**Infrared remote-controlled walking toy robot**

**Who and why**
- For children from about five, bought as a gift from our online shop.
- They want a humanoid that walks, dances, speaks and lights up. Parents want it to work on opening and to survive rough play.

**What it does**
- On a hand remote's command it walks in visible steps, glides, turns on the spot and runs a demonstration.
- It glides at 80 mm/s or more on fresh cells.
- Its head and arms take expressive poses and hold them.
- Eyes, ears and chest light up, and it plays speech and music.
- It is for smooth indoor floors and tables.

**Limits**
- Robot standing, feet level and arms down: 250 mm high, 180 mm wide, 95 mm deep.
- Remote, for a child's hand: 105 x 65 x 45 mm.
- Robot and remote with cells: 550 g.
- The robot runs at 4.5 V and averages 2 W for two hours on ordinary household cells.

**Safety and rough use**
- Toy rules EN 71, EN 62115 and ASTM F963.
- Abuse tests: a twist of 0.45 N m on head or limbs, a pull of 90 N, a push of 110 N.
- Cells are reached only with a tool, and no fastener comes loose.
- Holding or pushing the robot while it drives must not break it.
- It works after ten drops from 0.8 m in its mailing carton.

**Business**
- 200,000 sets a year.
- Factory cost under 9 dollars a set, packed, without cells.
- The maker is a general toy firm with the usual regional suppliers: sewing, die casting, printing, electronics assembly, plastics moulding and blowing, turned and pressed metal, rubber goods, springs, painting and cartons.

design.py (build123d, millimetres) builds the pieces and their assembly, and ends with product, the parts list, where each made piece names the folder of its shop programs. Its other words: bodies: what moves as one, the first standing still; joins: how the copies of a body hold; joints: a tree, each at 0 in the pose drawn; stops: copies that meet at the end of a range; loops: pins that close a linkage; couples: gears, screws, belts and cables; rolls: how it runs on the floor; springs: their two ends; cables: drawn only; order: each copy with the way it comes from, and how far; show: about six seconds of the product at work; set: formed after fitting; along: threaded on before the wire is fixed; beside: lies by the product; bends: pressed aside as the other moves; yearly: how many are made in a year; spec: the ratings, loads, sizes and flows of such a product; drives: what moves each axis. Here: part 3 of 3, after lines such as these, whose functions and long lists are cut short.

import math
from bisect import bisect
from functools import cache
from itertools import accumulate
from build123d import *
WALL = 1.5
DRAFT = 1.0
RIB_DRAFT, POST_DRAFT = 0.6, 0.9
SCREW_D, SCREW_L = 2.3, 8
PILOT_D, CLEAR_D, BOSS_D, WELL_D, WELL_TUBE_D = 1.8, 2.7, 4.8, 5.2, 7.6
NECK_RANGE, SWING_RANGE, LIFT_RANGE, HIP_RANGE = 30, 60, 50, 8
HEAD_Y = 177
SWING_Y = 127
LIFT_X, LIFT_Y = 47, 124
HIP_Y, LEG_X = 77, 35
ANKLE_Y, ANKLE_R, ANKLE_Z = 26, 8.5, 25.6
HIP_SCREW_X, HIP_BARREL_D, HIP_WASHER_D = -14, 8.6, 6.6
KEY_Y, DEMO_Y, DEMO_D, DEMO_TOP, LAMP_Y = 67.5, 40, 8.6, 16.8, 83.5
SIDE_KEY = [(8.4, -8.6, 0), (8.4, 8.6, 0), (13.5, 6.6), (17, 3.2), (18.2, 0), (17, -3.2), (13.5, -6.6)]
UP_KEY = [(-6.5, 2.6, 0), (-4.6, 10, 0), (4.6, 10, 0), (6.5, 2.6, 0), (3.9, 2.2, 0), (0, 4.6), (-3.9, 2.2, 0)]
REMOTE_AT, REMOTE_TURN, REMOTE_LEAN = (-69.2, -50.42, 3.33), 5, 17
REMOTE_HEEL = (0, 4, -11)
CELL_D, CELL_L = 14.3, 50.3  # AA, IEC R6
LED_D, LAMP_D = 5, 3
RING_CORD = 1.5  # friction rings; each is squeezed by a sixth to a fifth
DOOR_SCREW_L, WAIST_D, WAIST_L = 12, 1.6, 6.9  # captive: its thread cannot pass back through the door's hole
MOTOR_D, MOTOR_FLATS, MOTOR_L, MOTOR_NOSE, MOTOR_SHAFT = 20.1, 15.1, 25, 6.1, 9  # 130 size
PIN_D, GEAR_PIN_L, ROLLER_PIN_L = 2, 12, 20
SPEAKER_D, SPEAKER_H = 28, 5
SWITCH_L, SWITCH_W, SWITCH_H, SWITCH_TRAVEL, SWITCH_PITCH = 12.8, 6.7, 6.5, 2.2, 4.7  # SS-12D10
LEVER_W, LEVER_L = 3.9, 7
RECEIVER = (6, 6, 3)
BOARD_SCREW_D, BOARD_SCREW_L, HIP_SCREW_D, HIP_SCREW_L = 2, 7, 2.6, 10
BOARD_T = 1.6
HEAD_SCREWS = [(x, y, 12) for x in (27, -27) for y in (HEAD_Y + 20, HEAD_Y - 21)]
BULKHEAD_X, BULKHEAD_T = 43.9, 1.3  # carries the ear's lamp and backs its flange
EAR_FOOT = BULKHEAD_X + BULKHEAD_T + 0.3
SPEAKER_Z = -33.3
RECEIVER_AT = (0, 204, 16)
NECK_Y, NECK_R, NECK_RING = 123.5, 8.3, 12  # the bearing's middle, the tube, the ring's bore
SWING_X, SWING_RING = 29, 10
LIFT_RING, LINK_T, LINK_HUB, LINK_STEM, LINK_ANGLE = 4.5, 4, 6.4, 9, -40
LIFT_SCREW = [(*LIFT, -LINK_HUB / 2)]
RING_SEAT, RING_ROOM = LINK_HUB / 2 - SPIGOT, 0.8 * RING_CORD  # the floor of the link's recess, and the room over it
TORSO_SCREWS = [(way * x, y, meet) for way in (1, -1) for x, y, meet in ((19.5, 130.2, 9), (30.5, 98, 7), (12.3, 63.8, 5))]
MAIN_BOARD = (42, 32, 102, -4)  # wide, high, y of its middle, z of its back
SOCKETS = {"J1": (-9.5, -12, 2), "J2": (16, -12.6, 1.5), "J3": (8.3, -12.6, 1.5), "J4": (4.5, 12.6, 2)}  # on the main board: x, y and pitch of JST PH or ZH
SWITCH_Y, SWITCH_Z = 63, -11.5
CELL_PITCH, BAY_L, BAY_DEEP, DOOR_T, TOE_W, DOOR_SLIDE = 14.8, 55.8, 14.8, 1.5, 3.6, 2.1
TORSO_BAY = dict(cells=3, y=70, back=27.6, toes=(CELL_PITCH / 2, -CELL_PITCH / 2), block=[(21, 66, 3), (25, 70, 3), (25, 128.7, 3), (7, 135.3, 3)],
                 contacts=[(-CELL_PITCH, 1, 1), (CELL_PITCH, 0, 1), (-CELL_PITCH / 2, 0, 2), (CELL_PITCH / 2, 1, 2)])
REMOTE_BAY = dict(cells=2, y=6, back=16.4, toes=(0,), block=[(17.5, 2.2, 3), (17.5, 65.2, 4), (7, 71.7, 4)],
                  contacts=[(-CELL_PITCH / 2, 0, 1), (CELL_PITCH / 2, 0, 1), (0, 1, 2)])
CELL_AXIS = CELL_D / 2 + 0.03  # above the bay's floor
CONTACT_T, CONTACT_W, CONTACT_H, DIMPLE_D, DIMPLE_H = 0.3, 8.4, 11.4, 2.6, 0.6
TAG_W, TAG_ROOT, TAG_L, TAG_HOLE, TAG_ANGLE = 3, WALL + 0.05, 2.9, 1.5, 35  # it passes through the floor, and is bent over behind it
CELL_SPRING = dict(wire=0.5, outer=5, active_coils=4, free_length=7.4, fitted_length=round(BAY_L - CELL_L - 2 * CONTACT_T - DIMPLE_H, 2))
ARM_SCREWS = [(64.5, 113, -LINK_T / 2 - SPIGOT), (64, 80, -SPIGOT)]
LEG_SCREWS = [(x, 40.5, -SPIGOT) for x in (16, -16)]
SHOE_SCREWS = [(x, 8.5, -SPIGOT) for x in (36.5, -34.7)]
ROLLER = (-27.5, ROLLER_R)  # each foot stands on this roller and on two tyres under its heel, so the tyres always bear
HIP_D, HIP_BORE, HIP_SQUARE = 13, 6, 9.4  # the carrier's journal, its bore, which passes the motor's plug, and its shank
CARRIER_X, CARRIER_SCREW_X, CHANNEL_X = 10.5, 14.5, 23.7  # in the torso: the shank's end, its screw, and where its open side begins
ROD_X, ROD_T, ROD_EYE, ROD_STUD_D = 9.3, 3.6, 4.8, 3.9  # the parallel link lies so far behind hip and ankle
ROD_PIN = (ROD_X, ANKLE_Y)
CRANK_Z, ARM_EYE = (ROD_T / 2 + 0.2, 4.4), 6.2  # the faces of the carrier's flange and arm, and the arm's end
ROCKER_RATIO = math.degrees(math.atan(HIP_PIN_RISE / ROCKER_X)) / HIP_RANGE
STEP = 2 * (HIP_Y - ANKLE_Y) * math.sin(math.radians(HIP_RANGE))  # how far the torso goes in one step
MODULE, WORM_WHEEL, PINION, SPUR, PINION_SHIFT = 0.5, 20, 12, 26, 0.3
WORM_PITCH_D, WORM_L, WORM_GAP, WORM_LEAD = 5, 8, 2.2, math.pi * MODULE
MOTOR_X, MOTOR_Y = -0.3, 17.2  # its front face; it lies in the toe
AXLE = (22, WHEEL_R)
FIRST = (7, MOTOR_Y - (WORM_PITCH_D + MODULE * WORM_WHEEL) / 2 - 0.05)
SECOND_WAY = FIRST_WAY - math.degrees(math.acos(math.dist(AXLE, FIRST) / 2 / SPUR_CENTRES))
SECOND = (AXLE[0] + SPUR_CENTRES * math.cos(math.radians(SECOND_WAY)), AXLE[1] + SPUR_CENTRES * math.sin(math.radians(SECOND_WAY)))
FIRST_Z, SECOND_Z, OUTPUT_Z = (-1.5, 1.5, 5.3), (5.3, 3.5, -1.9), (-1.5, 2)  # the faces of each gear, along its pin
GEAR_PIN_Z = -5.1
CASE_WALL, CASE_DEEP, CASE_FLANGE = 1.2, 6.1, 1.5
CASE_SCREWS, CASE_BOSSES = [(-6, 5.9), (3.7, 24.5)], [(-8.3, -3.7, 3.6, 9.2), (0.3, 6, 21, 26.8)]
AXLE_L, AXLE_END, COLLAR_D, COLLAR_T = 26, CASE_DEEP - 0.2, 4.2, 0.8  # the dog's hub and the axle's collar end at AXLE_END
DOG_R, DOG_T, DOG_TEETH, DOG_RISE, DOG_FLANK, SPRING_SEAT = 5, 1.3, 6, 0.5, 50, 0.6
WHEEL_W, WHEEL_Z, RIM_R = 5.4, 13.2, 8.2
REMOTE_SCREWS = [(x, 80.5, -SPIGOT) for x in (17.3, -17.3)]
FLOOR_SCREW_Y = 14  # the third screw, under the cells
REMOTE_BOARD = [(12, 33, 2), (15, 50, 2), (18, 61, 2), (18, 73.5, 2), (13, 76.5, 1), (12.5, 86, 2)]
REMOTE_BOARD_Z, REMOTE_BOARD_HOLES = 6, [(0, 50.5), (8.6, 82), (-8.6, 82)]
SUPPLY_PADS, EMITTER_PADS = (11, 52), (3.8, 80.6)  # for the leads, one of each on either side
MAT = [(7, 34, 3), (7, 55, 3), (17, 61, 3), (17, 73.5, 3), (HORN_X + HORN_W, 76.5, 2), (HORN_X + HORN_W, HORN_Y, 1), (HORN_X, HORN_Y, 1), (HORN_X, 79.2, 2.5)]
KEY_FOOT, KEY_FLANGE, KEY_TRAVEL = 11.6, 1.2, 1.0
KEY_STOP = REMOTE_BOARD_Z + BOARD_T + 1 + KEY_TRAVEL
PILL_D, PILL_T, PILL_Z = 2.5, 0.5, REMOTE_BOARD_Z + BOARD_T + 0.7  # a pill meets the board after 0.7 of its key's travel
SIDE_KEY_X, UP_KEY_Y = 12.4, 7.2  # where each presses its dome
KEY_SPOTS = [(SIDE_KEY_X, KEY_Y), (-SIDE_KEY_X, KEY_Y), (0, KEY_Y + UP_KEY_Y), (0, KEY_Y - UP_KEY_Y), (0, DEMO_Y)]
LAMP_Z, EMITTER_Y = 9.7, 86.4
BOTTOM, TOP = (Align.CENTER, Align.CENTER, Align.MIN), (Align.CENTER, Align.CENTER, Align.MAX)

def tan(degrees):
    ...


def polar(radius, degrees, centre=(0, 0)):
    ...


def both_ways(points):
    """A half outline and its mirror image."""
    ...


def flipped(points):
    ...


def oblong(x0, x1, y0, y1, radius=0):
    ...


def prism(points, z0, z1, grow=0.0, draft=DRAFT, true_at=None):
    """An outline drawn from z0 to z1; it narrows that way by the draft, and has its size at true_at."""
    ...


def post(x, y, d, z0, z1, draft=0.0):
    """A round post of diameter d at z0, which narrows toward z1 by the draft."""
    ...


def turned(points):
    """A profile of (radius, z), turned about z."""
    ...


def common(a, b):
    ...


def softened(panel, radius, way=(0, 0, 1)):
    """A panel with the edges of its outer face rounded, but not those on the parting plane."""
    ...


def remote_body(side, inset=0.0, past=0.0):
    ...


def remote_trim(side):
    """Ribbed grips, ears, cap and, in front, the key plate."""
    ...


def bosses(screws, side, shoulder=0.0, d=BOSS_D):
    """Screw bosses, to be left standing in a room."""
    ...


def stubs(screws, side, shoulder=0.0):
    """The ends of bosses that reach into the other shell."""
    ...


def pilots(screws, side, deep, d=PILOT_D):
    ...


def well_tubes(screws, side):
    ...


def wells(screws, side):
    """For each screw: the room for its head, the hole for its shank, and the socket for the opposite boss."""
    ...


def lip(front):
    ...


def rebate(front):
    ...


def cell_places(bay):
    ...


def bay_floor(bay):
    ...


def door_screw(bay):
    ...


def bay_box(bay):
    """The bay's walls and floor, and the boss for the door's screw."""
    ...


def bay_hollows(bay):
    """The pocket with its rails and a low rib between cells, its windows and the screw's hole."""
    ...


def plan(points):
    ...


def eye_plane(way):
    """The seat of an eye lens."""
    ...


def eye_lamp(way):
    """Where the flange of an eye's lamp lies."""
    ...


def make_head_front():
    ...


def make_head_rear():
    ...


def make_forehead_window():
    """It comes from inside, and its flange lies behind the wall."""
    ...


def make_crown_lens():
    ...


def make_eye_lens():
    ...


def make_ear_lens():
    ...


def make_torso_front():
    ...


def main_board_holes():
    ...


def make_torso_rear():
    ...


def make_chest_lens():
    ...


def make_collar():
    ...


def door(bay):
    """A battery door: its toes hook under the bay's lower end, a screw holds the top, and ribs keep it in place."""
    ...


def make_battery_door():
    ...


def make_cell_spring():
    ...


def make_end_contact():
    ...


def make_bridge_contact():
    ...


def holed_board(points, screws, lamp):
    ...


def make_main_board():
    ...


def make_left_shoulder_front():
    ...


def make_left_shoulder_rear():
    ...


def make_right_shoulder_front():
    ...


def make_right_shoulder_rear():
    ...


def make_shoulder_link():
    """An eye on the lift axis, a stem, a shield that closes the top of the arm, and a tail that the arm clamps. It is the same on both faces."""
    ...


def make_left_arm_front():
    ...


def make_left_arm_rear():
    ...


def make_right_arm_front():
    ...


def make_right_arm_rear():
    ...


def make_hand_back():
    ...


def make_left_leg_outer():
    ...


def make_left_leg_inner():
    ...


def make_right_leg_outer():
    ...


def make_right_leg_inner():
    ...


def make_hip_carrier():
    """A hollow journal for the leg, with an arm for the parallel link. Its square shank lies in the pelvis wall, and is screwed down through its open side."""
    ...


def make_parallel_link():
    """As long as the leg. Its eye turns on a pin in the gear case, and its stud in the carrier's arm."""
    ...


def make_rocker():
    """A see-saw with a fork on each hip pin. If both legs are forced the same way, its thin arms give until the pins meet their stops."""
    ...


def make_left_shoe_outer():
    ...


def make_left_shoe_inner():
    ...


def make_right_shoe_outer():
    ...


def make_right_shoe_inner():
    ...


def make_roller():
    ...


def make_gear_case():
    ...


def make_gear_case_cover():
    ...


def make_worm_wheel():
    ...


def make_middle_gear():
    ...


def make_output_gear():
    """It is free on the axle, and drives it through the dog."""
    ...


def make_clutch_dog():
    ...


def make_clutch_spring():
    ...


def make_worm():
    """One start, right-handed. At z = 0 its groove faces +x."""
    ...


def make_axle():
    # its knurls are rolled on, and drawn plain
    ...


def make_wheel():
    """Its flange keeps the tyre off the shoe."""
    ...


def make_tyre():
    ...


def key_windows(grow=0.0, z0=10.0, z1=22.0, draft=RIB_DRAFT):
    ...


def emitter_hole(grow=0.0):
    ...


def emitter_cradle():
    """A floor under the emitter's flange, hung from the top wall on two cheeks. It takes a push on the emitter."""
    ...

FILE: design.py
@cache
def make_remote_front():
    board, floor = REMOTE_BOARD_Z + BOARD_T, [(0, FLOOR_SCREW_Y, bay_floor(REMOTE_BAY) + WALL)]
    standoffs = [(x, y, board) for x, y in REMOTE_BOARD_HOLES]
    with BuildPart() as shell:
        add([remote_body(1), *remote_trim(1), lip(remote_body)])
        add(remote_body(1, WALL, 1.5).cut(*bosses(REMOTE_SCREWS + floor + standoffs, 1), *key_windows(1.1, KEY_FOOT + KEY_FLANGE, 22, -RIB_DRAFT)), mode=Mode.SUBTRACT)
        add(stubs(REMOTE_SCREWS, 1))
        add([*key_windows(), emitter_hole(), post(0, LAMP_Y, LAMP_D + 0.15, 11, 20), *pilots(REMOTE_SCREWS, 1, 9.5), *pilots(floor, 1, 10), *pilots(standoffs, 1, 5.9, 0.78 * BOARD_SCREW_D)], mode=Mode.SUBTRACT)
    return shell.part


@cache
def make_remote_rear():
    with BuildPart() as shell:
        add([remote_body(-1), *remote_trim(-1)])
        add(remote_body(-1, WALL, 1.5).cut(*well_tubes(REMOTE_SCREWS, -1), emitter_cradle()), mode=Mode.SUBTRACT)
        add(bay_box(REMOTE_BAY))
        add(rebate(remote_body), mode=Mode.SUBTRACT)
        add([emitter_hole(), *wells(REMOTE_SCREWS, -1), *bay_hollows(REMOTE_BAY), post(0, FLOOR_SCREW_Y, CLEAR_D, -3, 1)], mode=Mode.SUBTRACT)
    return shell.part


@cache
def make_remote_door():
    return door(REMOTE_BAY)


def key(points, pockets, top, turn, arrow, feet=()):
    """A key with a flange, cored out beside its dome, and an arrow sunk in its top plane."""
    below = lambda drop: Solid.make_box(60, 60, 20, top.offset(-20 - drop).shift_origin(top.offset(-20 - drop).from_local_coords((-30, -30))))
    with BuildPart() as button:
        add(softened(common(prism(points, KEY_FOOT + 0.5, 24, draft=DRAFT), below(0)), 0.5))
        add(prism(points, KEY_FOOT, KEY_FOOT + KEY_FLANGE, 0.7, draft=0))
        for x, y in feet:  # they land on the mat, and keep a long key from rocking
            add(post(x, y, 1.6, KEY_FOOT + 0.5, KEY_STOP, DRAFT))
        add([common(prism(pocket, KEY_FOOT - 1, 22), below(1.5)) for pocket in pockets], mode=Mode.SUBTRACT)
        with BuildSketch(top):
            Polygon((-arrow, -0.9), (0, -0.9), (0, -1.9), (arrow, 0), (0, 1.9), (0, 0.9), (-arrow, 0.9), align=None, rotation=turn)
        extrude(amount=-0.4, mode=Mode.SUBTRACT)
    return button.part


@cache
def make_turn_key():
    pocket = [(9.8, 0.6, 0.5), (16.4, 0.6, 0.5), (15.4, 3.2, 2), (12.8, 5.5, 2), (9.8, 6.8, 0.5)]
    return key(SIDE_KEY, [pocket, plan(pocket)], Plane((SIDE_KEY_X, 0, 19.1), (1, 0, -tan(11)), (tan(11), 0, 1)), 0, 2.4, [(8.75, 6), (8.75, -6)])


@cache
def make_drive_key():
    return key(UP_KEY, [oblong(-3.6, 3.6, 6, 8.6, 1)], Plane((0, UP_KEY_Y, 19.7), (1, 0, 0), (0, tan(3), 1)), 90, 1.7)


@cache
def make_demo_key():
    """Its skirt lands on the mat at the end of its travel."""
    r, skirt = DEMO_D / 2, KEY_STOP
    with BuildPart() as button:
        with BuildSketch(Plane.XZ):
            Polygon((0, KEY_FOOT), (1, KEY_FOOT), (1.05, DEMO_TOP - 1.4), (r - 1.2, DEMO_TOP - 1.4), (r - 1.1, KEY_FOOT), (r - 0.15, KEY_FOOT), (r - 0.1, skirt), (r + 0.9, skirt),
                    (r + 0.85, KEY_FOOT + KEY_FLANGE), (r, KEY_FOOT + KEY_FLANGE), (r - 0.07, DEMO_TOP), (0, DEMO_TOP), align=None)
        revolve(axis=Axis.Z)
        fillet(button.edges().group_by(Axis.Z)[-1], 0.5)
    return button.part


@cache
def make_carbon_pill():
    with BuildPart() as pill:
        Cylinder(PILL_D / 2, PILL_T, align=(Align.CENTER, Align.CENTER, Align.MIN))
    return pill.part


@cache
def make_key_mat():
    """A silicone sheet with five domes; a carbon pill under each closes its contact on the board. It sits on the board's lower post, and its horns keep it from turning."""
    base = REMOTE_BOARD_Z + BOARD_T
    with BuildPart() as mat:
        add(prism(both_ways(MAT), base, base + 1, draft=2))
        add([Pos(x, y) * turned([(0, base + 0.5), (4.1, base + 0.5), (4, base + 1.3), (2.1, KEY_FOOT - 0.8), (2, KEY_FOOT + 0.1), (0, KEY_FOOT + 0.1)]) for x, y in KEY_SPOTS])
        add([Pos(x, y) * turned([(0, base - 1), (3.4, base - 1), (3.35, base + 1.1), (1.7, KEY_FOOT - 1.25), (1.65, PILL_Z + 0.1), (0, PILL_Z + 0.1)]) for x, y in KEY_SPOTS], mode=Mode.SUBTRACT)
        add([Pos(x, y, PILL_Z) * make_carbon_pill() for x, y in KEY_SPOTS], mode=Mode.SUBTRACT)
        add(post(*REMOTE_BOARD_HOLES[0], BOSS_D + 0.1, base - 1, base + 2), mode=Mode.SUBTRACT)
    return mat.part


@cache
def make_remote_board():
    return holed_board(both_ways(REMOTE_BOARD), REMOTE_BOARD_HOLES, (0, LAMP_Y))


# ---------------------------------------------------------------- Bought parts

def tapping_screw(d, length):
    with BuildPart() as screw:
        add(turned([(0, -length), (0.1 * d, -length), (d / 2, 0.8 * d - length), (d / 2, 0), (0.95 * d, 0), (0.95 * d, 0.83 * d, 0.35 * d), (0, 0.83 * d)]))
        with Locations((0, 0, 0.83 * d)):
            for turn in (0, 90):
                Box(1.1 * d, 0.24 * d, d, rotation=(0, 0, turn), mode=Mode.SUBTRACT)
    return screw.part


def make_shell_screw():
    return tapping_screw(SCREW_D, SCREW_L)


def make_board_screw():
    return tapping_screw(BOARD_SCREW_D, BOARD_SCREW_L)


def make_hip_screw():
    with BuildPart() as screw:
        add(tapping_screw(HIP_SCREW_D, HIP_SCREW_L))
        Cylinder(HIP_WASHER_D / 2, 0.6, align=BOTTOM)
    return screw.part


def make_door_screw():
    with BuildPart() as screw:
        add(tapping_screw(SCREW_D, DOOR_SCREW_L))
        add(post(0, 0, SCREW_D + 1, 0, -WAIST_L).cut(post(0, 0, WAIST_D, 0, -WAIST_L)), mode=Mode.SUBTRACT)
    return screw.part


def make_pin(length):
    with BuildPart() as pin:
        Cylinder(PIN_D / 2, length, align=BOTTOM)
        chamfer(pin.edges().filter_by(GeomType.CIRCLE), 0.2)
    return pin.part


def make_ring(bore):
    with BuildPart() as ring:
        Torus((bore + RING_CORD) / 2, RING_CORD / 2)
    return ring.part


def make_cell():
    with BuildPart() as cell:
        Cylinder(CELL_D / 2, CELL_L - 1.2, align=BOTTOM)
        fillet(cell.edges().filter_by(GeomType.CIRCLE), 0.45)
        Cylinder(2.55, CELL_L, align=BOTTOM)
    return cell.part


def make_led(d):
    with BuildPart() as led:
        add(turned([(0, 0), (d / 2 + 0.4, 0), (d / 2 + 0.4, 1), (d / 2, 1), (d / 2, 1.72 * d, d / 2 - 0.15), (0, 1.72 * d)]))
        with GridLocations(2.54, 0, 2, 1):
            Box(0.5, 0.5, 4, align=TOP)
    return led.part


def make_receiver():
    with BuildPart() as receiver:
        Box(*RECEIVER, align=BOTTOM)
        with Locations((0, 0, RECEIVER[2] - 0.3)):
            Sphere(2.1)
        with Locations((0, -RECEIVER[1] / 2, 0.8)), GridLocations(2.2, 0, 3, 1):
            Box(0.5, 5, 0.3, align=(Align.CENTER, Align.MAX, Align.CENTER))
    return receiver.part


def make_motor():
    with BuildPart() as motor:
        for less, top, long in ((0, 0, MOTOR_L - 5), (1, 5 - MOTOR_L, 5)):  # steel can, plastic end cap
            with BuildSketch(Plane.XY.offset(top)):
                Circle((MOTOR_D - less) / 2)
                Rectangle(MOTOR_D + 1, MOTOR_FLATS - less, mode=Mode.INTERSECT)
            extrude(amount=-long)
        fillet(motor.faces().sort_by(Axis.Z)[-1].edges(), 0.9)
        Cylinder(MOTOR_NOSE / 2, 1.6, align=BOTTOM)
        Cylinder(PIN_D / 2 + 0.02, 5.2, mode=Mode.SUBTRACT)
        with Locations((0, 0, -MOTOR_L)):
            Cylinder(MOTOR_NOSE / 2, 1.5, align=TOP)
            with GridLocations(13.2, 0, 2, 1):
                Box(0.4, 2, 3, align=TOP)  # terminals
    return motor.part


def make_motor_shaft():
    # its knurl is drawn plain
    with BuildPart() as shaft:
        with Locations((0, 0, -2.5)):
            Cylinder(PIN_D / 2, MOTOR_SHAFT + 2.5, align=BOTTOM)
        chamfer(shaft.edges().group_by(Axis.Z)[-1], 0.2)
    return shaft.part


def make_suppressor():
    """A disc capacitor that lies across the motor's terminals."""
    with BuildPart() as capacitor:
        with Locations((0, 0, 1.8)):
            Cylinder(2, 1.8, rotation=(90, 0, 0))
        Cylinder(0.25, 12.8, rotation=(0, 90, 0))
    return capacitor.part


def make_speaker():
    with BuildPart() as speaker:
        add(turned([(0, -1.3), (2.5, -1.5), (4.9, -2), (SPEAKER_D / 2 - 2, -0.5), (SPEAKER_D / 2 - 2, 0), (SPEAKER_D / 2, 0), (SPEAKER_D / 2, -1.1), (SPEAKER_D / 2 - 2.3, -1.1),
                    (SPEAKER_D / 2 - 2.8, -3.1), (6.75, -3.1), (6.75, -SPEAKER_H, 0.5), (0, -SPEAKER_H)]))
        with Locations((0, -8.9, -3.1)):
            Box(5.1, 3.6, 0.7, align=TOP)  # solder tags
    return speaker.part


def make_switch_body():
    with BuildPart() as switch:
        Box(SWITCH_L, SWITCH_W, SWITCH_H, align=TOP)
        Box(LEVER_W + SWITCH_TRAVEL + 0.04, LEVER_W + 0.2, 2, mode=Mode.SUBTRACT)
        with Locations((0, 0, -SWITCH_H)), GridLocations(SWITCH_PITCH, 0, 3, 1):
            Box(0.8, 1.2, 4.5, align=TOP)
    return switch.part


def make_switch_lever():
    with BuildPart() as lever:
        with Locations((-SWITCH_TRAVEL / 2, 0, -0.95)):
            Box(LEVER_W, LEVER_W, LEVER_L + 0.95, align=BOTTOM)
    return lever.part


# ---------------------------------------------------------------- Places

FRONT = Location(Plane.XZ)
LEGS = [Pos(way * LEG_X, 0) * Location(Plane.YZ) for way in (1, -1)]
ROUND = Rot(0, 180, 0)
CARRIERS = [leg * Location((0, HIP_Y, 0), (turn, 0, 0)) for leg, turn in zip(LEGS, (0, 180))]
RODS = [leg * Location((*ROD_PIN, 0), (0, turn, 0)) for leg, turn in zip(LEGS, (0, 180))]
MOTORS = [leg * Location((MOTOR_X, MOTOR_Y, 0), (0, 90, 0)) for leg in LEGS]
REMOTE = Location(REMOTE_AT, REMOTE_TURN) * Rot(-REMOTE_LEAN, 0, 0) * FRONT

# The gears' turns at which their teeth mesh
UPPER_WAY = math.degrees(math.atan2(FIRST[1] - SECOND[1], FIRST[0] - SECOND[0]))
SECOND_TURN = SECOND_WAY + 180 + 180 / PINION + SECOND_WAY * SPUR / PINION
FIRST_TURN = UPPER_WAY + 180 + 180 / PINION + (UPPER_WAY - SECOND_TURN) * SPUR / PINION
WORM_TURN = WORM_WHEEL * (FIRST_TURN - 90) - 90 - 360 * (FIRST[0] - MOTOR_X - WORM_GAP) / WORM_LEAD


def facing(x, y, z, side):
    return Location((x, y, z), (0 if side > 0 else 180, 0, 0))


def screw_seats(frame, screws, side):
    return [frame * facing(x, y, (WALL - meet) * side, side) for x, y, meet in screws]

def cell_seats(frame, bay, gap):
    """So far from the contact at each cell's minus end."""
    return [contact_seat(frame, bay, x, k % 2) * Pos(0, CELL_AXIS, CONTACT_T + gap) for k, x in enumerate(cell_places(bay))]


def contact_seat(frame, bay, x, top):
    way = -1 if top else 1
    return frame * Location(Plane((x, bay["y"] + top * BAY_L, bay_floor(bay)), (way, 0, 0), (0, way, 0)))


BAYS = [(FRONT, TORSO_BAY), (REMOTE, REMOTE_BAY)]
CELL_SPRINGS = [seat for frame, bay in BAYS for seat in cell_seats(frame, bay, 0)]
WHEELS = [leg * facing(*AXLE, -way * WHEEL_Z, way) for leg in LEGS for way in (1, -1)]

if __name__ == "__main__":
    shell_screw, board_screw, hip_screw = make_shell_screw(), make_board_screw(), make_hip_screw()
    led, cell, ring, lift_ring = make_led(LED_D), make_cell(), make_ring(SWING_RING), make_ring(LIFT_RING)
    gear_pin, roller_pin = make_pin(GEAR_PIN_L), make_pin(ROLLER_PIN_L)
    motor, motor_shaft, suppressor = make_motor(), make_motor_shaft(), make_suppressor()
    switch = FRONT * facing(0, SWITCH_Y, SWITCH_Z, -1)
    assembly = Compound(children=[
        FRONT * make_torso_rear(),  # Torso rear-1
        FRONT * make_torso_front(),  # Torso front-1
        FRONT * make_chest_lens(),  # Chest lens-1
        FRONT * make_collar(),  # Collar-1
        FRONT * make_battery_door(),  # Battery door-1
        FRONT * Pos(0, *MAIN_BOARD[2:]) * make_main_board(),  # Main board-1
        switch * make_switch_body(),  # Power switch-1
        switch * make_switch_lever(),  # Power switch lever-1
        *[seat * cell for frame, bay in BAYS for seat in cell_seats(frame, bay, CELL_SPRING["fitted_length"])],  # AA cell
        *[contact_seat(frame, bay, x, top) * make_end_contact() for frame, bay in BAYS for x, top, cells in bay["contacts"] if cells == 1],  # End contact
        *[contact_seat(frame, bay, x, top) * make_bridge_contact() for frame, bay in BAYS for x, top, cells in bay["contacts"] if cells == 2],  # Bridge contact
        *[seat * make_cell_spring() for seat in CELL_SPRINGS],  # Cell spring

        FRONT * make_head_front(),  # Head front-1
        FRONT * make_head_rear(),  # Head rear-1
        FRONT * make_forehead_window(),  # Forehead window-1
        FRONT * make_crown_lens(),  # Crown lens-1
        *[FRONT * Location(eye_plane(way)) * make_eye_lens() for way in (1, -1)],  # Eye lens
        *[FRONT * Location((way * EAR_FOOT, HEAD_Y, 0), (0, 90 * way, 0)) * make_ear_lens() for way in (1, -1)],  # Ear lens
        *[FRONT * Pos(eye_lamp(way) - Vector(0, 0, 1)) * led for way in (1, -1)],  # Blue LED
        *[FRONT * Location((way * (BULKHEAD_X - 1.05), HEAD_Y, 0), (0, 90 * way, 90)) * led for way in (1, -1)],  # Blue LED
        FRONT * Pos(0, MAIN_BOARD[2], MAIN_BOARD[3] + BOARD_T + 1.5) * led,  # Blue LED-5
        FRONT * Pos(RECEIVER_AT) * make_receiver(),  # Infrared receiver-1
        FRONT * facing(0, HEAD_Y, SPEAKER_Z, -1) * make_speaker(),  # Speaker-1
        FRONT * Location((0, NECK_Y, 0), (90, 0, 0)) * make_ring(NECK_RING),  # Neck friction ring-1

        FRONT * make_left_shoulder_front(),  # Left shoulder front-1
        FRONT * make_left_shoulder_rear(),  # Left shoulder rear-1
        FRONT * make_right_shoulder_front(),  # Right shoulder front-1
        FRONT * make_right_shoulder_rear(),  # Right shoulder rear-1
        FRONT * make_left_arm_front(),  # Left arm front-1
        FRONT * make_left_arm_rear(),  # Left arm rear-1
        FRONT * make_right_arm_front(),  # Right arm front-1
        FRONT * make_right_arm_rear(),  # Right arm rear-1
        *[place * make_shoulder_link() for place in (FRONT, FRONT * ROUND)],  # Shoulder link
        *[place * make_hand_back() for place in (FRONT, FRONT * ROUND)],  # Hand back
        *[FRONT * Location((way * SWING_X, SWING_Y, 0), (0, 90, 0)) * ring for way in (1, -1)],  # Friction ring
        *[FRONT * Pos(way * LIFT_X, LIFT_Y, RING_SEAT + RING_ROOM / 2) * lift_ring for way in (1, -1)],  # Lift friction ring

        LEGS[0] * make_left_leg_outer(),  # Left leg outer-1
        LEGS[0] * make_left_leg_inner(),  # Left leg inner-1
        LEGS[1] * make_right_leg_outer(),  # Right leg outer-1
        LEGS[1] * make_right_leg_inner(),  # Right leg inner-1
        *[place * make_hip_carrier() for place in CARRIERS],  # Hip carrier
        *[place * make_parallel_link() for place in RODS],  # Parallel link
        FRONT * Pos(0, HIP_Y) * make_rocker(),  # Rocker-1
        *[leg * facing(HIP_SCREW_X, HIP_Y, 2 * way, way) * hip_screw for leg, way in zip(LEGS, (1, -1))],  # Hip screw
        LEGS[0] * make_left_shoe_outer(),  # Left shoe outer-1
        LEGS[0] * make_left_shoe_inner(),  # Left shoe inner-1
        LEGS[1] * make_right_shoe_outer(),  # Right shoe outer-1
        LEGS[1] * make_right_shoe_inner(),  # Right shoe inner-1
        *[leg * Pos(*ROLLER) * make_roller() for leg in LEGS],  # Roller
        *[leg * Pos(*ROLLER, -ROLLER_PIN_L / 2) * roller_pin for leg in LEGS],  # Roller pin

        *[leg * make_gear_case() for leg in LEGS],  # Gear case
        *[leg * make_gear_case_cover() for leg in LEGS],  # Gear case cover
        *[place * motor for place in MOTORS],  # Motor
        *[place * motor_shaft for place in MOTORS],  # Motor shaft
        *[place * facing(0, 0, -MOTOR_L - 2.3, -1) * suppressor for place in MOTORS],  # Suppressor capacitor
        *[place * Location((0, 0, WORM_GAP), WORM_TURN) * make_worm() for place in MOTORS],  # Worm
        *[leg * Location(FIRST, FIRST_TURN) * make_worm_wheel() for leg in LEGS],  # Worm wheel
        *[leg * Location(SECOND, SECOND_TURN) * make_middle_gear() for leg in LEGS],  # Middle gear
        *[leg * Pos(*AXLE) * make_output_gear() for leg in LEGS],  # Output gear
        *[leg * Pos(*AXLE) * make_clutch_dog() for leg in LEGS],  # Clutch dog
        *[leg * Pos(*AXLE, SPRING_SEAT) * make_clutch_spring() for leg in LEGS],  # Clutch spring
        *[leg * Pos(*at, z) * gear_pin for leg in LEGS for at, z in ((FIRST, GEAR_PIN_Z), (SECOND, GEAR_PIN_Z), (ROD_PIN, -GEAR_PIN_L / 2))],  # Gear pin
        *[leg * Pos(*AXLE) * make_axle() for leg in LEGS],  # Axle
        *[place * make_wheel() for place in WHEELS],  # Wheel
        *[place * make_tyre() for place in WHEELS],  # Tyre

        REMOTE * make_remote_front(),  # Remote front-1
        REMOTE * make_remote_rear(),  # Remote rear-1
        REMOTE * make_remote_door(),  # Remote door-1
        *[REMOTE * Location((0, KEY_Y), turn) * make_turn_key() for turn in (0, 180)],  # Turn key
        *[REMOTE * Location((0, KEY_Y), turn) * make_drive_key() for turn in (0, 180)],  # Drive key
        REMOTE * Pos(0, DEMO_Y) * make_demo_key(),  # Demo key-1
        REMOTE * make_key_mat(),  # Key mat-1
        *[REMOTE * Pos(x, y, PILL_Z) * make_carbon_pill() for x, y in KEY_SPOTS],  # Carbon pill
        REMOTE * Pos(0, 0, REMOTE_BOARD_Z + BOARD_T) * ROUND * make_remote_board(),  # Remote board-1
        REMOTE * Pos(0, LAMP_Y, LAMP_Z) * make_led(LAMP_D),  # Red LED-1
        REMOTE * Location((0, EMITTER_Y, 0), (-90, 0, 0)) * led,  # Infrared LED-1

        *[seat * shell_screw for seat in screw_seats(FRONT, HEAD_SCREWS + TORSO_SCREWS, -1)],  # Shell screw
        *[seat * shell_screw for screws in (LIFT_SCREW + ARM_SCREWS, flipped(LIFT_SCREW + ARM_SCREWS)) for seat in screw_seats(FRONT, screws, -1)],  # Shell screw
        *[seat * shell_screw for leg, way in zip(LEGS, (1, -1)) for seat in screw_seats(leg, LEG_SCREWS + SHOE_SCREWS, -way)],  # Shell screw
        *[seat * shell_screw for seat in screw_seats(REMOTE, REMOTE_SCREWS + [(0, FLOOR_SCREW_Y, bay_floor(REMOTE_BAY) + WALL)], -1)],  # Shell screw
        *[FRONT * Pos(x, y, MAIN_BOARD[3] + BOARD_T) * shell_screw for x, y in main_board_holes()],  # Shell screw
        *[leg * facing(x, y, -CASE_FLANGE, -1) * shell_screw for leg in LEGS for x, y in CASE_SCREWS],  # Shell screw
        *[FRONT * Pos(way * CARRIER_SCREW_X, HIP_Y, -HIP_BORE / 2) * shell_screw for way in (1, -1)],  # Shell screw
        *[frame * facing(*door_screw(bay), -bay["back"] - DOOR_T, -1) * make_door_screw() for frame, bay in BAYS],  # Door screw
        *[REMOTE * facing(x, y, REMOTE_BOARD_Z, -1) * board_screw for x, y in REMOTE_BOARD_HOLES],  # Board screw
    ])


# ---------------------------------------------------------------- The product

def spot(frame, *point):
    return [round(v, 3) for v in (frame * Pos(*point)).position]


def heading(frame, *way):
    return [round(v, 5) for v in (frame * Pos(*way)).position - frame.position]


def copies(name, *numbers):
    return [f"{name}-{k}" for k in numbers]


def put(names, way, travel=30):
    return {"put": [names] if isinstance(names, str) else names, "from": way, "travel": travel}


def moulded(finish, material, *names):
    return {name: {"folder": name.lower().replace(" ", "_"), "material": material, "finish": finish} for name in names}


def wire(colour, *route):
    """A 28 AWG lead through points (body, frame, x, y, z)."""
    points = [Vector(spot(*point[1:])) for point in route]
    ways = [((points[min(k + 1, len(points) - 1)] - at).normalized() if k < len(points) - 1 else Vector()) + ((at - points[k - 1]).normalized() if k else Vector()) for k, at in enumerate(points)]
    return {"d": 0.9, "finish": f"{colour} plastic", "through": [[point[0], list(at), [round(v, 3) for v in way.normalized()]] for point, at, way in zip(route, points, ways)]}


SIDES = [("left", "Left", 1, 1), ("right", "Right", 2, -1)]  # the word, its capital, the copy's number, the way along x
STEPS = 6
AHEAD, BEHIND, UP, ACROSS = [0, -1, 0], [0, 1, 0], [0, 0, 1], [1, 0, 0]
REMOTE_AHEAD, REMOTE_BEHIND = heading(REMOTE, 0, 0, 1), heading(REMOTE, 0, 0, -1)
KEYS = {"right key": "Turn key-1", "left key": "Turn key-2", "forward key": "Drive key-1", "back key": "Drive key-2", "demo key": "Demo key-1"}
PILLS = copies("Carbon pill", 1, 2, 3, 4, 5)
REMOTE_COPIES = [*copies("AA cell", 4, 5), *copies("End contact", 3, 4), "Bridge contact-3", "Remote front-1", "Remote rear-1", "Remote door-1", "Key mat-1", "Remote board-1", "Red LED-1", "Infrared LED-1",
                 *copies("Shell screw", 25, 26, 27), *copies("Board screw", 1, 2, 3), "Door screw-2", *copies("Cell spring", 4, 5), *PILLS]
SPRUNG = ["Bridge contact-1", "Bridge contact-2", "End contact-2", "End contact-3", "Bridge contact-3"]  # the contact under each cell's spring

bodies = {"torso": ["Torso rear-1", "Torso front-1"],
          "head": ["Head front-1", "Head rear-1", "Forehead window-1", "Crown lens-1", *copies("Eye lens", 1, 2), *copies("Ear lens", 1, 2), *copies("Blue LED", 1, 2, 3, 4),
                   "Infrared receiver-1", "Speaker-1", "Neck friction ring-1", *copies("Shell screw", 1, 2, 3, 4)],
          "rocker": ["Rocker-1"], "switch lever": ["Power switch lever-1"], "remote": REMOTE_COPIES, **{name: [copy] for name, copy in KEYS.items()}}
joints = [{"name": "neck", "type": "hinge", "on": "torso", "moves": "head", "at": [0, 0, NECK_Y], "axis": UP, "range": [-NECK_RANGE, NECK_RANGE], "holds_by": ["Neck friction ring-1", "Torso rear-1"]},
          {"name": "rocker", "type": "hinge", "on": "torso", "moves": "rocker", "at": spot(FRONT, 0, HIP_Y, -HIP_SCREW_X), "axis": AHEAD},
          {"name": "power", "type": "slide", "on": "torso", "moves": "switch lever", "at": spot(FRONT, 0, SWITCH_Y, SWITCH_Z), "axis": [1, 0, 0], "range": [0, SWITCH_TRAVEL], "holds_by": ["Power switch lever-1", "Power switch-1"]},
          {"name": "remote", "type": "turn-slide", "on": "torso", "moves": "remote", "at": spot(REMOTE, *REMOTE_HEEL), "axis": AHEAD, "about": heading(REMOTE, 1, 0, 0),
           "range": {"slide": [0, 130], "turn": [0, REMOTE_LEAN]}, "loose": True},
          *({"name": name, "type": "slide", "on": "remote", "moves": name, "at": spot(REMOTE, x, y, KEY_FOOT + 3), "axis": REMOTE_BEHIND, "range": [0, KEY_TRAVEL]} for name, (x, y) in zip(KEYS, KEY_SPOTS))]
stops = [{"joint": "neck", "at": way * NECK_RANGE, "between": [f"Head {half}-1", f"Torso {half}-1"]} for way, half in ((1, "rear"), (-1, "front"))]
stops += [{"joint": name, "at": KEY_TRAVEL, "between": [copy, "Key mat-1"]} for name, copy in KEYS.items()]
joins = [["Chest lens-1", "Torso front-1", "glue"], ["Collar-1", "Torso front-1", "glue"], ["Blue LED-5", "Main board-1", "solder"],
         ["Forehead window-1", "Head front-1", "glue"], ["Crown lens-1", "Head rear-1", "glue"], ["Infrared receiver-1", "Forehead window-1", "glue"], ["Speaker-1", "Head rear-1", "glue"],
         *([name, "Head front-1", "glue"] for name in copies("Eye lens", 1, 2) + copies("Blue LED", 1, 2, 3, 4)),
         *([name, "Torso rear-1", "stake"] for name in copies("End contact", 1, 2) + copies("Bridge contact", 1, 2)),
         *([name, "Remote rear-1", "stake"] for name in copies("End contact", 3, 4) + copies("Bridge contact", 3)),
         *([f"Cell spring-{k}", name, "solder"] for k, name in enumerate(SPRUNG, 1)),
         *(["Key mat-1", pill, "overmould"] for pill in PILLS), ["Red LED-1", "Remote board-1", "solder"], ["Infrared LED-1", "Remote rear-1", "glue"]]
couples = [{"follows": "rocker", "drive": "left hip", "ratio": ROCKER_RATIO, "between": ["Rocker-1", "Left leg inner-1"]},  # a hip pin in each fork
           {"follows": "right hip", "drive": "rocker", "ratio": -1 / ROCKER_RATIO, "between": ["Right leg inner-1", "Rocker-1"]}]
loops, drives, limbs_order = [], [], []
springs = [{"copy": f"Cell spring-{k}", "from": [on, spot(seat, 0, 0, 0)], "to": [on, spot(seat, 0, 0, CELL_SPRING["fitted_length"])]}
           for k, (seat, on) in enumerate(zip(CELL_SPRINGS, ["torso"] * TORSO_BAY["cells"] + ["remote"] * REMOTE_BAY["cells"]), 1)]

for side, Side, k, way in SIDES:
    leg, out, inward = LEGS[k - 1], [way, 0, 0], [-way, 0, 0]
    arm_screws, leg_screws = copies("Shell screw", *range(8 + 3 * k, 11 + 3 * k)), copies("Shell screw", *range(13 + 4 * k, 17 + 4 * k))
    case_screws, gear_pins = copies("Shell screw", 28 + 2 * k, 29 + 2 * k), copies("Gear pin", 3 * k - 2, 3 * k - 1, 3 * k)
    wheels, tyres = copies("Wheel", 2 * k - 1, 2 * k), copies("Tyre", 2 * k - 1, 2 * k)
    bodies |= {f"{side} shoulder": [f"{Side} shoulder front-1", f"{Side} shoulder rear-1", f"Friction ring-{k}", f"Lift friction ring-{k}", arm_screws[0]],
               f"{side} arm": [f"{Side} arm front-1", f"{Side} arm rear-1", f"Shoulder link-{k}", f"Hand back-{k}", *arm_screws[1:]],
               f"{side} leg": [f"{Side} leg outer-1", f"{Side} leg inner-1", f"Hip screw-{k}", *leg_screws[:2]], f"{side} link": [f"Parallel link-{k}"],
               f"{side} foot": [f"{Side} shoe outer-1", f"{Side} shoe inner-1", *(f"{name}-{k}" for name in ("Gear case", "Gear case cover", "Motor", "Suppressor capacitor", "Roller pin")),
                                *leg_screws[2:], *case_screws, *gear_pins],
               f"{side} wheel": [*(f"{name}-{k}" for name in ("Axle", "Output gear", "Clutch dog", "Clutch spring")), *wheels, *tyres],
               f"{side} middle gear": [f"Middle gear-{k}"], f"{side} worm wheel": [f"Worm wheel-{k}"], f"{side} rotor": [f"Motor shaft-{k}", f"Worm-{k}"], f"{side} roller": [f"Roller-{k}"]}
    spins = [("wheel", spot(leg, *AXLE), ACROSS), ("middle gear", spot(leg, *SECOND, SECOND_Z[1]), ACROSS), ("worm wheel", spot(leg, *FIRST), ACROSS),
             ("rotor", spot(leg, MOTOR_X, MOTOR_Y), BEHIND), ("roller", spot(leg, *ROLLER), ACROSS)]
    joints += [{"name": f"{side} shoulder swing", "type": "hinge", "on": "torso", "moves": f"{side} shoulder", "at": [way * SWING_X, 0, SWING_Y], "axis": [-1, 0, 0], "range": [-SWING_RANGE, SWING_RANGE],
                "holds_by": [f"Friction ring-{k}", "Torso rear-1"]},
               {"name": f"{side} arm lift", "type": "hinge", "on": f"{side} shoulder", "moves": f"{side} arm", "at": [way * LIFT_X, 0, LIFT_Y], "axis": [0, -way, 0], "range": [0, LIFT_RANGE],
                "holds_by": [f"Lift friction ring-{k}", f"Shoulder link-{k}"]},
               # the feet work the hips through the floor, and their worms hold them
               {"name": f"{side} hip", "type": "hinge", "on": "torso", "moves": f"{side} leg", "at": [way * (LEG_X - 3), 0, HIP_Y], "axis": [-1, 0, 0], "range": [-HIP_RANGE, HIP_RANGE], "holds_by": "load"},
               {"name": f"{side} ankle", "type": "hinge", "on": f"{side} leg", "moves": f"{side} foot", "at": spot(leg, 0, ANKLE_Y), "axis": ACROSS},
               {"name": f"{side} link", "type": "hinge", "on": "torso", "moves": f"{side} link", "at": spot(leg, ROD_X, HIP_Y, way * CRANK_Z[0]), "axis": [-1, 0, 0]},
               *({"name": f"{side} {name}", "type": "hinge", "on": f"{side} foot", "moves": f"{side} {name}", "at": at, "axis": axis} for name, at, axis in spins)]
    loops.append({"between": [f"{side} link", f"{side} foot"], "at": spot(leg, *ROD_PIN), "axis": ACROSS})
    stops += [*({"joint": f"{side} shoulder swing", "at": end * SWING_RANGE, "between": [f"{Side} shoulder {half}-1", f"Torso {half}-1"]} for end, half in ((1, "front"), (-1, "rear"))),
              *({"joint": f"{side} arm lift", "at": end, "between": [f"Shoulder link-{k}", f"{Side} shoulder front-1"]} for end in (0, LIFT_RANGE)),
              *({"joint": f"{side} hip", "at": end * HIP_RANGE, "between": [f"{Side} leg inner-1", "Torso front-1"]} for end in (1, -1))]
    joins += [[f"Hand back-{k}", f"{Side} arm front-1", "glue"], [f"Worm-{k}", f"Motor shaft-{k}", "press"], [f"Clutch dog-{k}", f"Axle-{k}", "press"], [f"Suppressor capacitor-{k}", f"Motor-{k}", "solder"],
              *([wheel, f"Axle-{k}", "press"] for wheel in wheels), *([tyre, wheel, "press"] for tyre, wheel in zip(tyres, wheels))]
    springs.append({"copy": f"Clutch spring-{k}", "from": [f"{side} wheel", spot(leg, *AXLE, SPRING_SEAT)], "to": [f"{side} wheel", spot(leg, *AXLE, AXLE_END - COLLAR_T)]})
    couples += [{"follows": f"{side} middle gear", "drive": f"{side} wheel", "ratio": -SPUR / PINION, "between": [f"Middle gear-{k}", f"Output gear-{k}"]},
                {"follows": f"{side} worm wheel", "drive": f"{side} middle gear", "ratio": -SPUR / PINION, "between": [f"Worm wheel-{k}", f"Middle gear-{k}"]},
                {"follows": f"{side} rotor", "drive": f"{side} worm wheel", "ratio": WORM_WHEEL, "between": [f"Worm-{k}", f"Worm wheel-{k}"]}]
    # On 4.5 V the motor gives 0.2 mN m at 8,500 rpm on a level floor and 0.72 mN m at 6,700 rpm, through 93.9 to 1 at an efficiency of 0.37. The clutch sets the peak, at half of the motor's stall
    drives.append({"joint": f"{side} wheel", "by": [f"Motor-{k}", f"Motor shaft-{k}"], "rated": 0.025, "peak": 0.045, "speed": 540})
    left, right = ACROSS, [-1, 0, 0]
    limbs_order += [
        {"group": f"{side} arm", "steps": [
            {"put": [f"{Side} arm front-1"]}, put(f"Shoulder link-{k}", BEHIND), put(f"{Side} arm rear-1", BEHIND), put(arm_screws[1:], BEHIND), put(f"Hand back-{k}", out), put(f"Lift friction ring-{k}", AHEAD),
            put(f"{Side} shoulder front-1", AHEAD), put(f"{Side} shoulder rear-1", BEHIND), put(arm_screws[0], BEHIND), put(f"Friction ring-{k}", inward, 15)]},
        {"group": f"{side} motor", "steps": [{"put": [f"Motor-{k}", f"Motor shaft-{k}"]}, put(f"Worm-{k}", BEHIND, 12), put(f"Suppressor capacitor-{k}", AHEAD, 10)]},
        {"group": f"{side} axle", "steps": [{"put": [f"Axle-{k}"]}, *(put(f"{name}-{k}", right, 20) for name in ("Clutch spring", "Output gear", "Clutch dog"))]},
        *({"group": wheel, "steps": [{"put": [wheel]}, put(tyre, side_way, 10)]} for wheel, tyre, side_way in zip(wheels, tyres, (left, right))),
        {"group": f"{side} drive", "steps": [
            {"put": [f"Gear case-{k}"]}, put(gear_pins, right), put(f"Middle gear-{k}", right), put(f"@{side} axle", right), put(f"Worm wheel-{k}", right), put(f"@{side} motor", right), put(f"Parallel link-{k}", right),
            put(f"Gear case cover-{k}", right), put(case_screws, right), put(f"@{wheels[0]}", right, 15), put(f"@{wheels[1]}", left, 15)]},
        {"group": f"{side} shoe", "steps": [
            {"put": [f"{Side} shoe outer-1"]}, put(f"Roller pin-{k}", inward), put(f"Roller-{k}", inward), put(f"@{side} drive", inward, 35), put(f"{Side} shoe inner-1", inward), put(leg_screws[2:], inward)]},
        {"group": f"{side} leg", "steps": [
            {"put": [f"{Side} leg inner-1"]}, put(f"@{side} shoe", out, 40), put(f"Hip carrier-{k}", out, 35), put(f"{Side} leg outer-1", out, 35), put(leg_screws[:2], inward), put(f"Hip screw-{k}", out)]}]

# The friction rings are stretched over lug and flange. Motors, and the head's lamps, receiver and speaker, come on leads with their plugs; a motor's plug is passed through the carrier
order = [
    *limbs_order,
    {"group": "back of head", "steps": [{"put": ["Head rear-1"]}, put("Speaker-1", AHEAD, 50), put("Crown lens-1", AHEAD)]},
    {"group": "head", "steps": [
        {"put": ["Head front-1"]}, put(copies("Eye lens", 1, 2), AHEAD, 20), put(copies("Blue LED", 1, 2), BEHIND, 45), put("Forehead window-1", BEHIND, 45), put("Infrared receiver-1", BEHIND),
        put(copies("Ear lens", 1, 2), BEHIND), put("Blue LED-3", [-1, 0, 0], 15), put("Blue LED-4", [1, 0, 0], 15), put("@back of head", BEHIND, 45), put(copies("Shell screw", 1, 2, 3, 4), BEHIND, 50), put("Neck friction ring-1", [0, 0, -1], 10)]},
    {"group": "chest", "steps": [{"put": ["Torso front-1"]}, put("Chest lens-1", AHEAD, 20), put("Collar-1", BEHIND, 40)]},
    {"group": "main board", "steps": [{"put": ["Main board-1"]}, put("Blue LED-5", AHEAD, 10)]},
    {"group": "remote board", "steps": [{"put": ["Remote board-1"]}, put("Red LED-1", REMOTE_AHEAD, 10)]},
    {"group": "key mat", "steps": [{"put": ["Key mat-1"]}, put(PILLS, REMOTE_BEHIND, 5)]},  # the pills lie in the mould, and the mat is cured onto them
    *({"group": name, "steps": [{"put": [name]}, put(f"Cell spring-{k}", heading(seat, 0, 0, 1), 10)]} for k, (name, seat) in enumerate(zip(SPRUNG, CELL_SPRINGS), 1)),
    {"group": "back of remote", "steps": [{"put": ["Remote rear-1"]}, put("End contact-4", REMOTE_BEHIND), *(put(f"@{name}", REMOTE_BEHIND) for name in SPRUNG[3:]), put("Infrared LED-1", REMOTE_AHEAD)]},
    {"group": "remote", "steps": [
        {"put": ["Remote front-1"]}, put(list(KEYS.values()), REMOTE_BEHIND), put("@key mat", REMOTE_BEHIND), put("@remote board", REMOTE_BEHIND), put(copies("Board screw", 1, 2, 3), REMOTE_BEHIND),
        put("@back of remote", REMOTE_BEHIND), put(copies("Shell screw", 25, 26, 27), REMOTE_BEHIND), put(copies("AA cell", 4, 5), REMOTE_BEHIND),
        {"put": ["Remote door-1"], "path": [heading(REMOTE, 0, DOOR_SLIDE, 0), heading(REMOTE, 0, 0, -15)]}, put("Door screw-2", REMOTE_BEHIND, 15)]},
    {"put": ["Torso rear-1"]}, put("End contact-1", BEHIND), *(put(f"@{name}", BEHIND) for name in SPRUNG[:3]), put(["Power switch-1", "Power switch lever-1"], AHEAD),
    put("@main board", AHEAD), put(copies("Shell screw", 28, 29), AHEAD), put("@left leg", AHEAD, 50), put("Shell screw-34", AHEAD), put("@right leg", AHEAD, 50), put("Shell screw-35", AHEAD), put("Rocker-1", AHEAD),
    *(put(f"@{name}", AHEAD, 50) for name in ("head", "left arm", "right arm", "chest")),
    put(copies("Shell screw", *range(5, 11)), BEHIND, 45), put(copies("AA cell", 1, 2, 3), BEHIND),
    {"put": ["Battery door-1"], "path": [[0, 0, DOOR_SLIDE], [0, 15, 0]]}, put("Door screw-1", BEHIND, 15),
    put("@remote", AHEAD, 40)]

# Supply of the robot: three AA cells, 4.5 V, 0.45 A walking and 1.5 A with both motors stalled, through the power switch to J1, the resettable fuse (holds 0.75 A) and the transistor against reversed cells.
#   Left and right motor: one bridge each of the DRV8847 (1 A), and a resettable fuse each (holds 0.25 A, trips at 0.5 A), from J2 and J3, two leads through hip carrier and leg. The power switch cuts both; there is no brake, encoder or stop button.
#   Head: seven leads from J4 through the neck: two to the speaker (the sound chip's bridge), supply, ground and signal of the receiver, one to the eye lamps and one to the ear lamps, which return by that ground.
# Supply of the remote: two AA cells, 3 V, 0.07 A in pulses, through a resettable fuse (holds 0.2 A) on its board, which drives the emitter through two leads.
PLUG_Z = MAIN_BOARD[3] + BOARD_T + 6


def socket_pin(name, pin, pins):
    x, y, pitch = SOCKETS[name]
    return x + pitch * (pin - (pins + 1) / 2), MAIN_BOARD[2] + y


def from_socket(name, pin, pins=2):
    """A lead rises from its plug, and arches downward."""
    x, y = socket_pin(name, pin, pins)
    return [("torso", FRONT, x, y - down, PLUG_Z + out) for down, out in ((0, 0), (0.6, 3.5), (3.6, 7.4))]


def head_lead(colour, pin, *ends):
    """A loop of slack under the neck lets the head turn."""
    x, z = polar(1.3 * (pin != 4), 180 - 60 * (pin - (pin > 4)))
    loop = [(socket_pin("J4", pin, 7)[0] - 3, 108 - 0.25 * pin, 12 + 0.5 * pin), (x - 10, 107, z + 10), (x - 9, 112, z + 4), (x - 3.6, 117, z + 1.4), (x - 0.6, 120.5, z)]
    return wire(colour, *from_socket("J4", pin, 7), *(("torso", FRONT, *point) for point in loop), *(("head", FRONT, *point) for point in ((x, NECK_Y + 3, z), (x, 142, z), *ends)))


def lamp_lead(kind, way, pole):
    """The end of a lead of an eye or ear lamp, and a point behind it."""
    if kind == "eye":
        x, y, z = eye_lamp(way)
        return [(x + 1.27 * pole - 2 * way, y - 1.5, z - 12), (x + 1.27 * pole, y, z - 4.5)]
    return [(way * (BULKHEAD_X - 12), HEAD_Y + 1.27 * pole - 2, 2), (way * (BULKHEAD_X - 4.6), HEAD_Y + 1.27 * pole, 0)]


def in_head(colour, *points):
    return wire(colour, *(("head", FRONT, *point) for point in points))


def motor_lead(colour, side, socket, way, pin):
    """Behind the rocker into the carrier, down the leg with slack for both joints, and over the motor to its terminal."""
    pole, leg, end = 3 - 2 * pin, LEGS[way < 0], MOTOR_X - MOTOR_L
    torso = [(5 + way * 6 - pole, 83, 9.3), (way * 13, HIP_Y + 0.5 + 0.7 * pole, 7), (way * 19, HIP_Y + 0.7 * pole, 2.2), (way * 25, HIP_Y + 0.7 * pole, 0.4)]
    shank = [(0.7 * pole, HIP_Y, way * 3), (pole, HIP_Y - 2.5, way * 7.4), (pole - 1, 68, way * 6.5), (pole - 5, 56, way * 5), (pole - 4, 46, way * 2)]
    shoe = [(-12.2, 34, 0.7 * pole), (-15.5, 29.3, 0.8 * pole), (end + 1, 27.7, pole), (end - 3.6, 24.9, 2.5 * pole), (end - 3.4, MOTOR_Y + 3.8, 5.6 * pole), (end - 2.6, MOTOR_Y + 0.8, 6.6 * pole)]
    return wire(colour, *from_socket(socket, pin)[:2], *on_torso(*torso), *((f"{side} leg", leg, *point) for point in shank), *((f"{side} foot", leg, *point) for point in shoe))


def tag(bay, x, top):
    along, out = polar(TAG_L - TAG_HOLE, TAG_ANGLE)
    return x, bay["y"] + top * BAY_L + (out - CONTACT_T / 2) * (2 * top - 1), bay_floor(bay) + TAG_ROOT + along


def on_torso(*points):
    return [("torso", FRONT, *point) for point in points]


def in_remote(*points):
    return [("remote", REMOTE, *point) for point in points]


RECEIVER_LEGS = [[(x, RECEIVER_AT[1] - 16, 14), (x, RECEIVER_AT[1] - 7.8, RECEIVER_AT[2] + 0.8)] for x in (-2.2, 0, 2.2)]
SWITCH_PINS = SWITCH_Z + SWITCH_H + 4.2
cables = [
    wire("red", *on_torso(tag(TORSO_BAY, -CELL_PITCH, 1), (-17, 122.5, -7), (-23.5, 114, -6), (-23.3, 90.5, -6), (-19, 86, -6), (-9.5, 84.5, -6), (-6, 77, -3), (-3.5, 69, 1), (0, SWITCH_Y, SWITCH_PINS))),
    wire("red", *from_socket("J1", 1)[:2], *on_torso((-9, 84, 9.3), (-6, 75, 7.5), (1, 68.5, 4), (SWITCH_PITCH, SWITCH_Y, SWITCH_PINS))),
    wire("black", *from_socket("J1", 2)[:2], *on_torso((-5, 85, 9), (4, 82, 5), (6.5, 75, -2), (10, 69, -6.5), tag(TORSO_BAY, CELL_PITCH, 0))),
    *(motor_lead(colour, side, socket, way, pin) for side, socket, way in (("left", "J2", 1), ("right", "J3", -1)) for pin, colour in ((1, "orange"), (2, "brown"))),
    *(head_lead("yellow", pin, (x, 165, -10), (x, HEAD_Y + 7, -23), (x, HEAD_Y + 8.9, SPEAKER_Z + 3.9)) for pin, x in ((1, -1.4), (2, 1.4))),
    *(head_lead(colour, pin, (x, 165, 6), *leg) for colour, pin, x, leg in zip(("white", "black", "red"), (3, 4, 5), (-1.5, 0, 1.5), RECEIVER_LEGS)),
    head_lead("blue", 6, (6, 158, 4), *lamp_lead("eye", 1, 1)), head_lead("green", 7, (10, 160, -2), *lamp_lead("ear", 1, 1)),
    *(in_head(colour, *lamp_lead(kind, 1, pole)[::-1], (0, y, z), *lamp_lead(kind, -1, pole)) for colour, kind, pole, y, z in (("blue", "eye", 1, 166, 10), ("black", "eye", -1, 168, 9), ("green", "ear", 1, 176, 3), ("black", "ear", -1, 173, 3))),
    in_head("black", *RECEIVER_LEGS[1][::-1], (-10, 176, 11), *lamp_lead("eye", -1, -1)), in_head("black", *lamp_lead("eye", -1, -1)[::-1], *lamp_lead("ear", -1, -1)),
    *(wire(colour, *in_remote(tag(REMOTE_BAY, x, 0), (x, 12, 5), (x, 30, 4), (way * SUPPLY_PADS[0], SUPPLY_PADS[1] - 4, 3.6), (way * SUPPLY_PADS[0], SUPPLY_PADS[1], REMOTE_BOARD_Z)))
      for colour, way in (("red", 1), ("black", -1)) for x in [way * CELL_PITCH / 2]),
    *(wire(colour, *in_remote((way * EMITTER_PADS[0], EMITTER_PADS[1], REMOTE_BOARD_Z), (way * 3.2, EMITTER_PADS[1] + 0.2, 2.9), (way * 1.27, EMITTER_Y - 3.8, 0))) for colour, way in (("red", -1), ("black", 1)))]


def step(count, hip, seconds=0.3, **moves):
    """One foot stands while the other rolls past it, until the robot is so many steps back from its start."""
    return {"move": {"roll": round(-count * STEP, 1), "remote.slide": round(count * STEP, 1), "left hip": hip, **moves}, "seconds": seconds}


show = [{"move": {"neck": -25, "left arm lift": 48, "right arm lift": 48, "remote.turn": REMOTE_LEAN}, "seconds": 0.9},
        {"move": {"neck": 10, "left arm lift": 20, "right arm lift": 20, "left shoulder swing": 55, "right shoulder swing": -40}, "seconds": 0.9},
        {"move": {"power": SWITCH_TRAVEL, "back key": KEY_TRAVEL}, "light": True, "seconds": 0.3},
        step(0.5, -HIP_RANGE, 0.2), *(step(k + 0.5, HIP_RANGE * (-1) ** (k + 1)) for k in range(1, STEPS + 1)),
        {"move": {"back key": 0, "forward key": KEY_TRAVEL}, "seconds": 0.2},
        *(step(k + 0.5, HIP_RANGE * (-1) ** (k + 1)) for k in range(STEPS - 1, 2, -1)), step(3, 0, 0.2), step(0, 0, 0.6)]

product = {
    "name": "Infrared walking and dancing toy robot with remote control",
    "yearly": 200000,
    "pieces": {
        **moulded("white plastic", "ABS", "Head front", "Head rear", "Torso front", "Torso rear", "Battery door", "Remote front", "Remote rear", "Remote door",
                  *(f"{Side} {name}" for Side in ("Left", "Right") for name in ("shoulder front", "shoulder rear", "arm front", "arm rear", "leg outer", "leg inner"))),
        **moulded("black plastic", "ABS", "Collar", "Hand back", "Gear case", "Gear case cover", "Wheel", *(f"{Side} shoe {half}" for Side in ("Left", "Right") for half in ("outer", "inner"))),
        **moulded("black plastic", "PC", "Forehead window"),  # a grade that passes infrared
        **moulded("#1238d8 plastic", "ABS", "Crown lens", "Eye lens", "Ear lens", "Chest lens"),  # a transparent grade, solvent-welded to the shells
        **moulded("#7d848c plastic", "ABS", "Turn key", "Drive key", "Demo key"),

        **moulded("#eadfc0 plastic", "acetal (POM)", "Shoulder link", "Hip carrier", "Parallel link", "Rocker", "Roller", "Worm", "Worm wheel", "Middle gear", "Output gear", "Clutch dog"),
        **moulded("black rubber", "rubber NR", "Tyre"),
        **moulded("light grey rubber", "silicone", "Key mat"),
        "Axle": {"folder": "axle", "material": "cold-heading steel C10C", "finish": "nickel"},
        "End contact": {"folder": "end_contact", "material": "steel DC01", "finish": "nickel", "set": True},
        "Bridge contact": {"folder": "bridge_contact", "material": "steel DC01", "finish": "nickel", "set": True},
        "Cell spring": {"folder": "cell_spring", "material": "spring steel", "finish": "nickel"},
        "Clutch spring": {"folder": "clutch_spring", "material": "spring steel", "finish": "steel"},
        "Main board": {"folder": "main_board", "material": "FR4", "finish": "green"},
        "Remote board": {"folder": "remote_board", "material": "FR4", "finish": "green"},
        "Motor": {"bought": "small brushed DC motor 130, 6 V, 12500 rpm, knurled shaft", "material": "steel", "finish": "zinc steel", "grams": 16.6},
        "Motor shaft": {"bought": "small brushed DC motor 130, 6 V, 12500 rpm, knurled shaft", "material": "steel", "finish": "steel", "grams": 0.27},
        "Suppressor capacitor": {"bought": "ceramic disc capacitor 100 nF 50 V", "material": "ceramic", "finish": "orange", "grams": 0.1},
        "Speaker": {"bought": "mylar-cone loudspeaker 28 mm, 8 ohm, 0.5 W", "material": "zinc steel", "finish": "zinc steel", "grams": 5.5},
        "Power switch": {"bought": "slide switch SS-12D10, 1P2T, 2 A", "material": "zinc steel", "finish": "zinc steel", "grams": 1.4},
        "Power switch lever": {"bought": "slide switch SS-12D10, 1P2T, 2 A", "material": "pom", "finish": "black plastic", "grams": 0.17},
        "Infrared receiver": {"bought": "infrared receiver module 38 kHz, 2.7 to 5.5 V", "material": "epoxy", "finish": "black plastic", "grams": 0.4},
        "Carbon pill": {"bought": f"conductive carbon pill {PILL_D} x {PILL_T}, under 100 ohm", "material": "silicone", "finish": "black rubber", "grams": 0.003},
        "Blue LED": {"bought": "LED 5", "finish": "blue plastic"},
        "Infrared LED": {"bought": "LED 5", "finish": "clear"},  # 940 nm
        "Red LED": {"bought": "LED 3", "finish": "red plastic"},
        "AA cell": {"bought": "CELL AA", "grams": 23},  # alkaline
        "Shell screw": {"bought": f"TAPPING {SCREW_D}x{SCREW_L}"},
        "Board screw": {"bought": f"TAPPING {BOARD_SCREW_D}x{BOARD_SCREW_L}"},
        "Door screw": {"bought": f"captive tapping screw {SCREW_D} x {DOOR_SCREW_L}, shank waisted to {WAIST_D}", "material": "zinc steel", "finish": "zinc steel",
                       "threads": [{"male": True, "d": SCREW_D, "pitch": -0.8, "from": [0, 0, -WAIST_L], "to": [0, 0, -DOOR_SCREW_L]}]},
        "Hip screw": {"bought": f"washer-head tapping screw {HIP_SCREW_D} x {HIP_SCREW_L}", "material": "zinc steel", "finish": "zinc steel",
                      "threads": [{"male": True, "d": HIP_SCREW_D, "pitch": -0.9, "from": [0, 0, 0], "to": [0, 0, -HIP_SCREW_L]}]},
        "Gear pin": {"bought": f"ISO2338 {PIN_D}x{GEAR_PIN_L}"},
        "Roller pin": {"bought": f"ISO2338 {PIN_D}x{ROLLER_PIN_L}"},
        "Neck friction ring": {"bought": f"ORING {NECK_RING}x{RING_CORD}"},
        "Friction ring": {"bought": f"ORING {SWING_RING}x{RING_CORD}"},
        "Lift friction ring": {"bought": f"ORING {LIFT_RING}x{RING_CORD}"}},
    "bodies": bodies, "joins": joins, "joints": joints, "stops": stops, "couples": couples, "loops": loops, "springs": springs, "drives": drives, "cables": cables, "order": order,
    "bends": [["Key mat-1", copy] for copy in KEYS.values()],
    "rolls": {"along": AHEAD, "wheels": [wheel for side, _, k, _ in SIDES for wheel in ([f"{side} wheel", *copies("Tyre", 2 * k - 1, 2 * k)], [f"{side} roller", f"Roller-{k}"])]},
    "beside": ["Remote front-1", "Remote rear-1"],
    "show": show,
    "spec": {"grams": 430,  # an estimate: the robot with its cells 340 g, the remote with its cells 90 g
             "size": [None, None, 220], "volts": 4.5, "watts": 2, "run_hours": 2, "use": "toy",
             # the abuse tests for toys: a twist of 0.45 N m, a pull of 90 N and a push of 110 N
             "loads": [*({"joint": name, "newton_metres": 0.45} for name in ("neck", "left shoulder swing", "left arm lift", "left hip")),
                       {"on": "Left arm front-1", "newtons": 90, "way": [0, 0, -1]}, {"on": "Head front-1", "newtons": 90, "way": UP}, {"on": "Torso front-1", "newtons": 110, "way": [0, 0, -1]}]}}
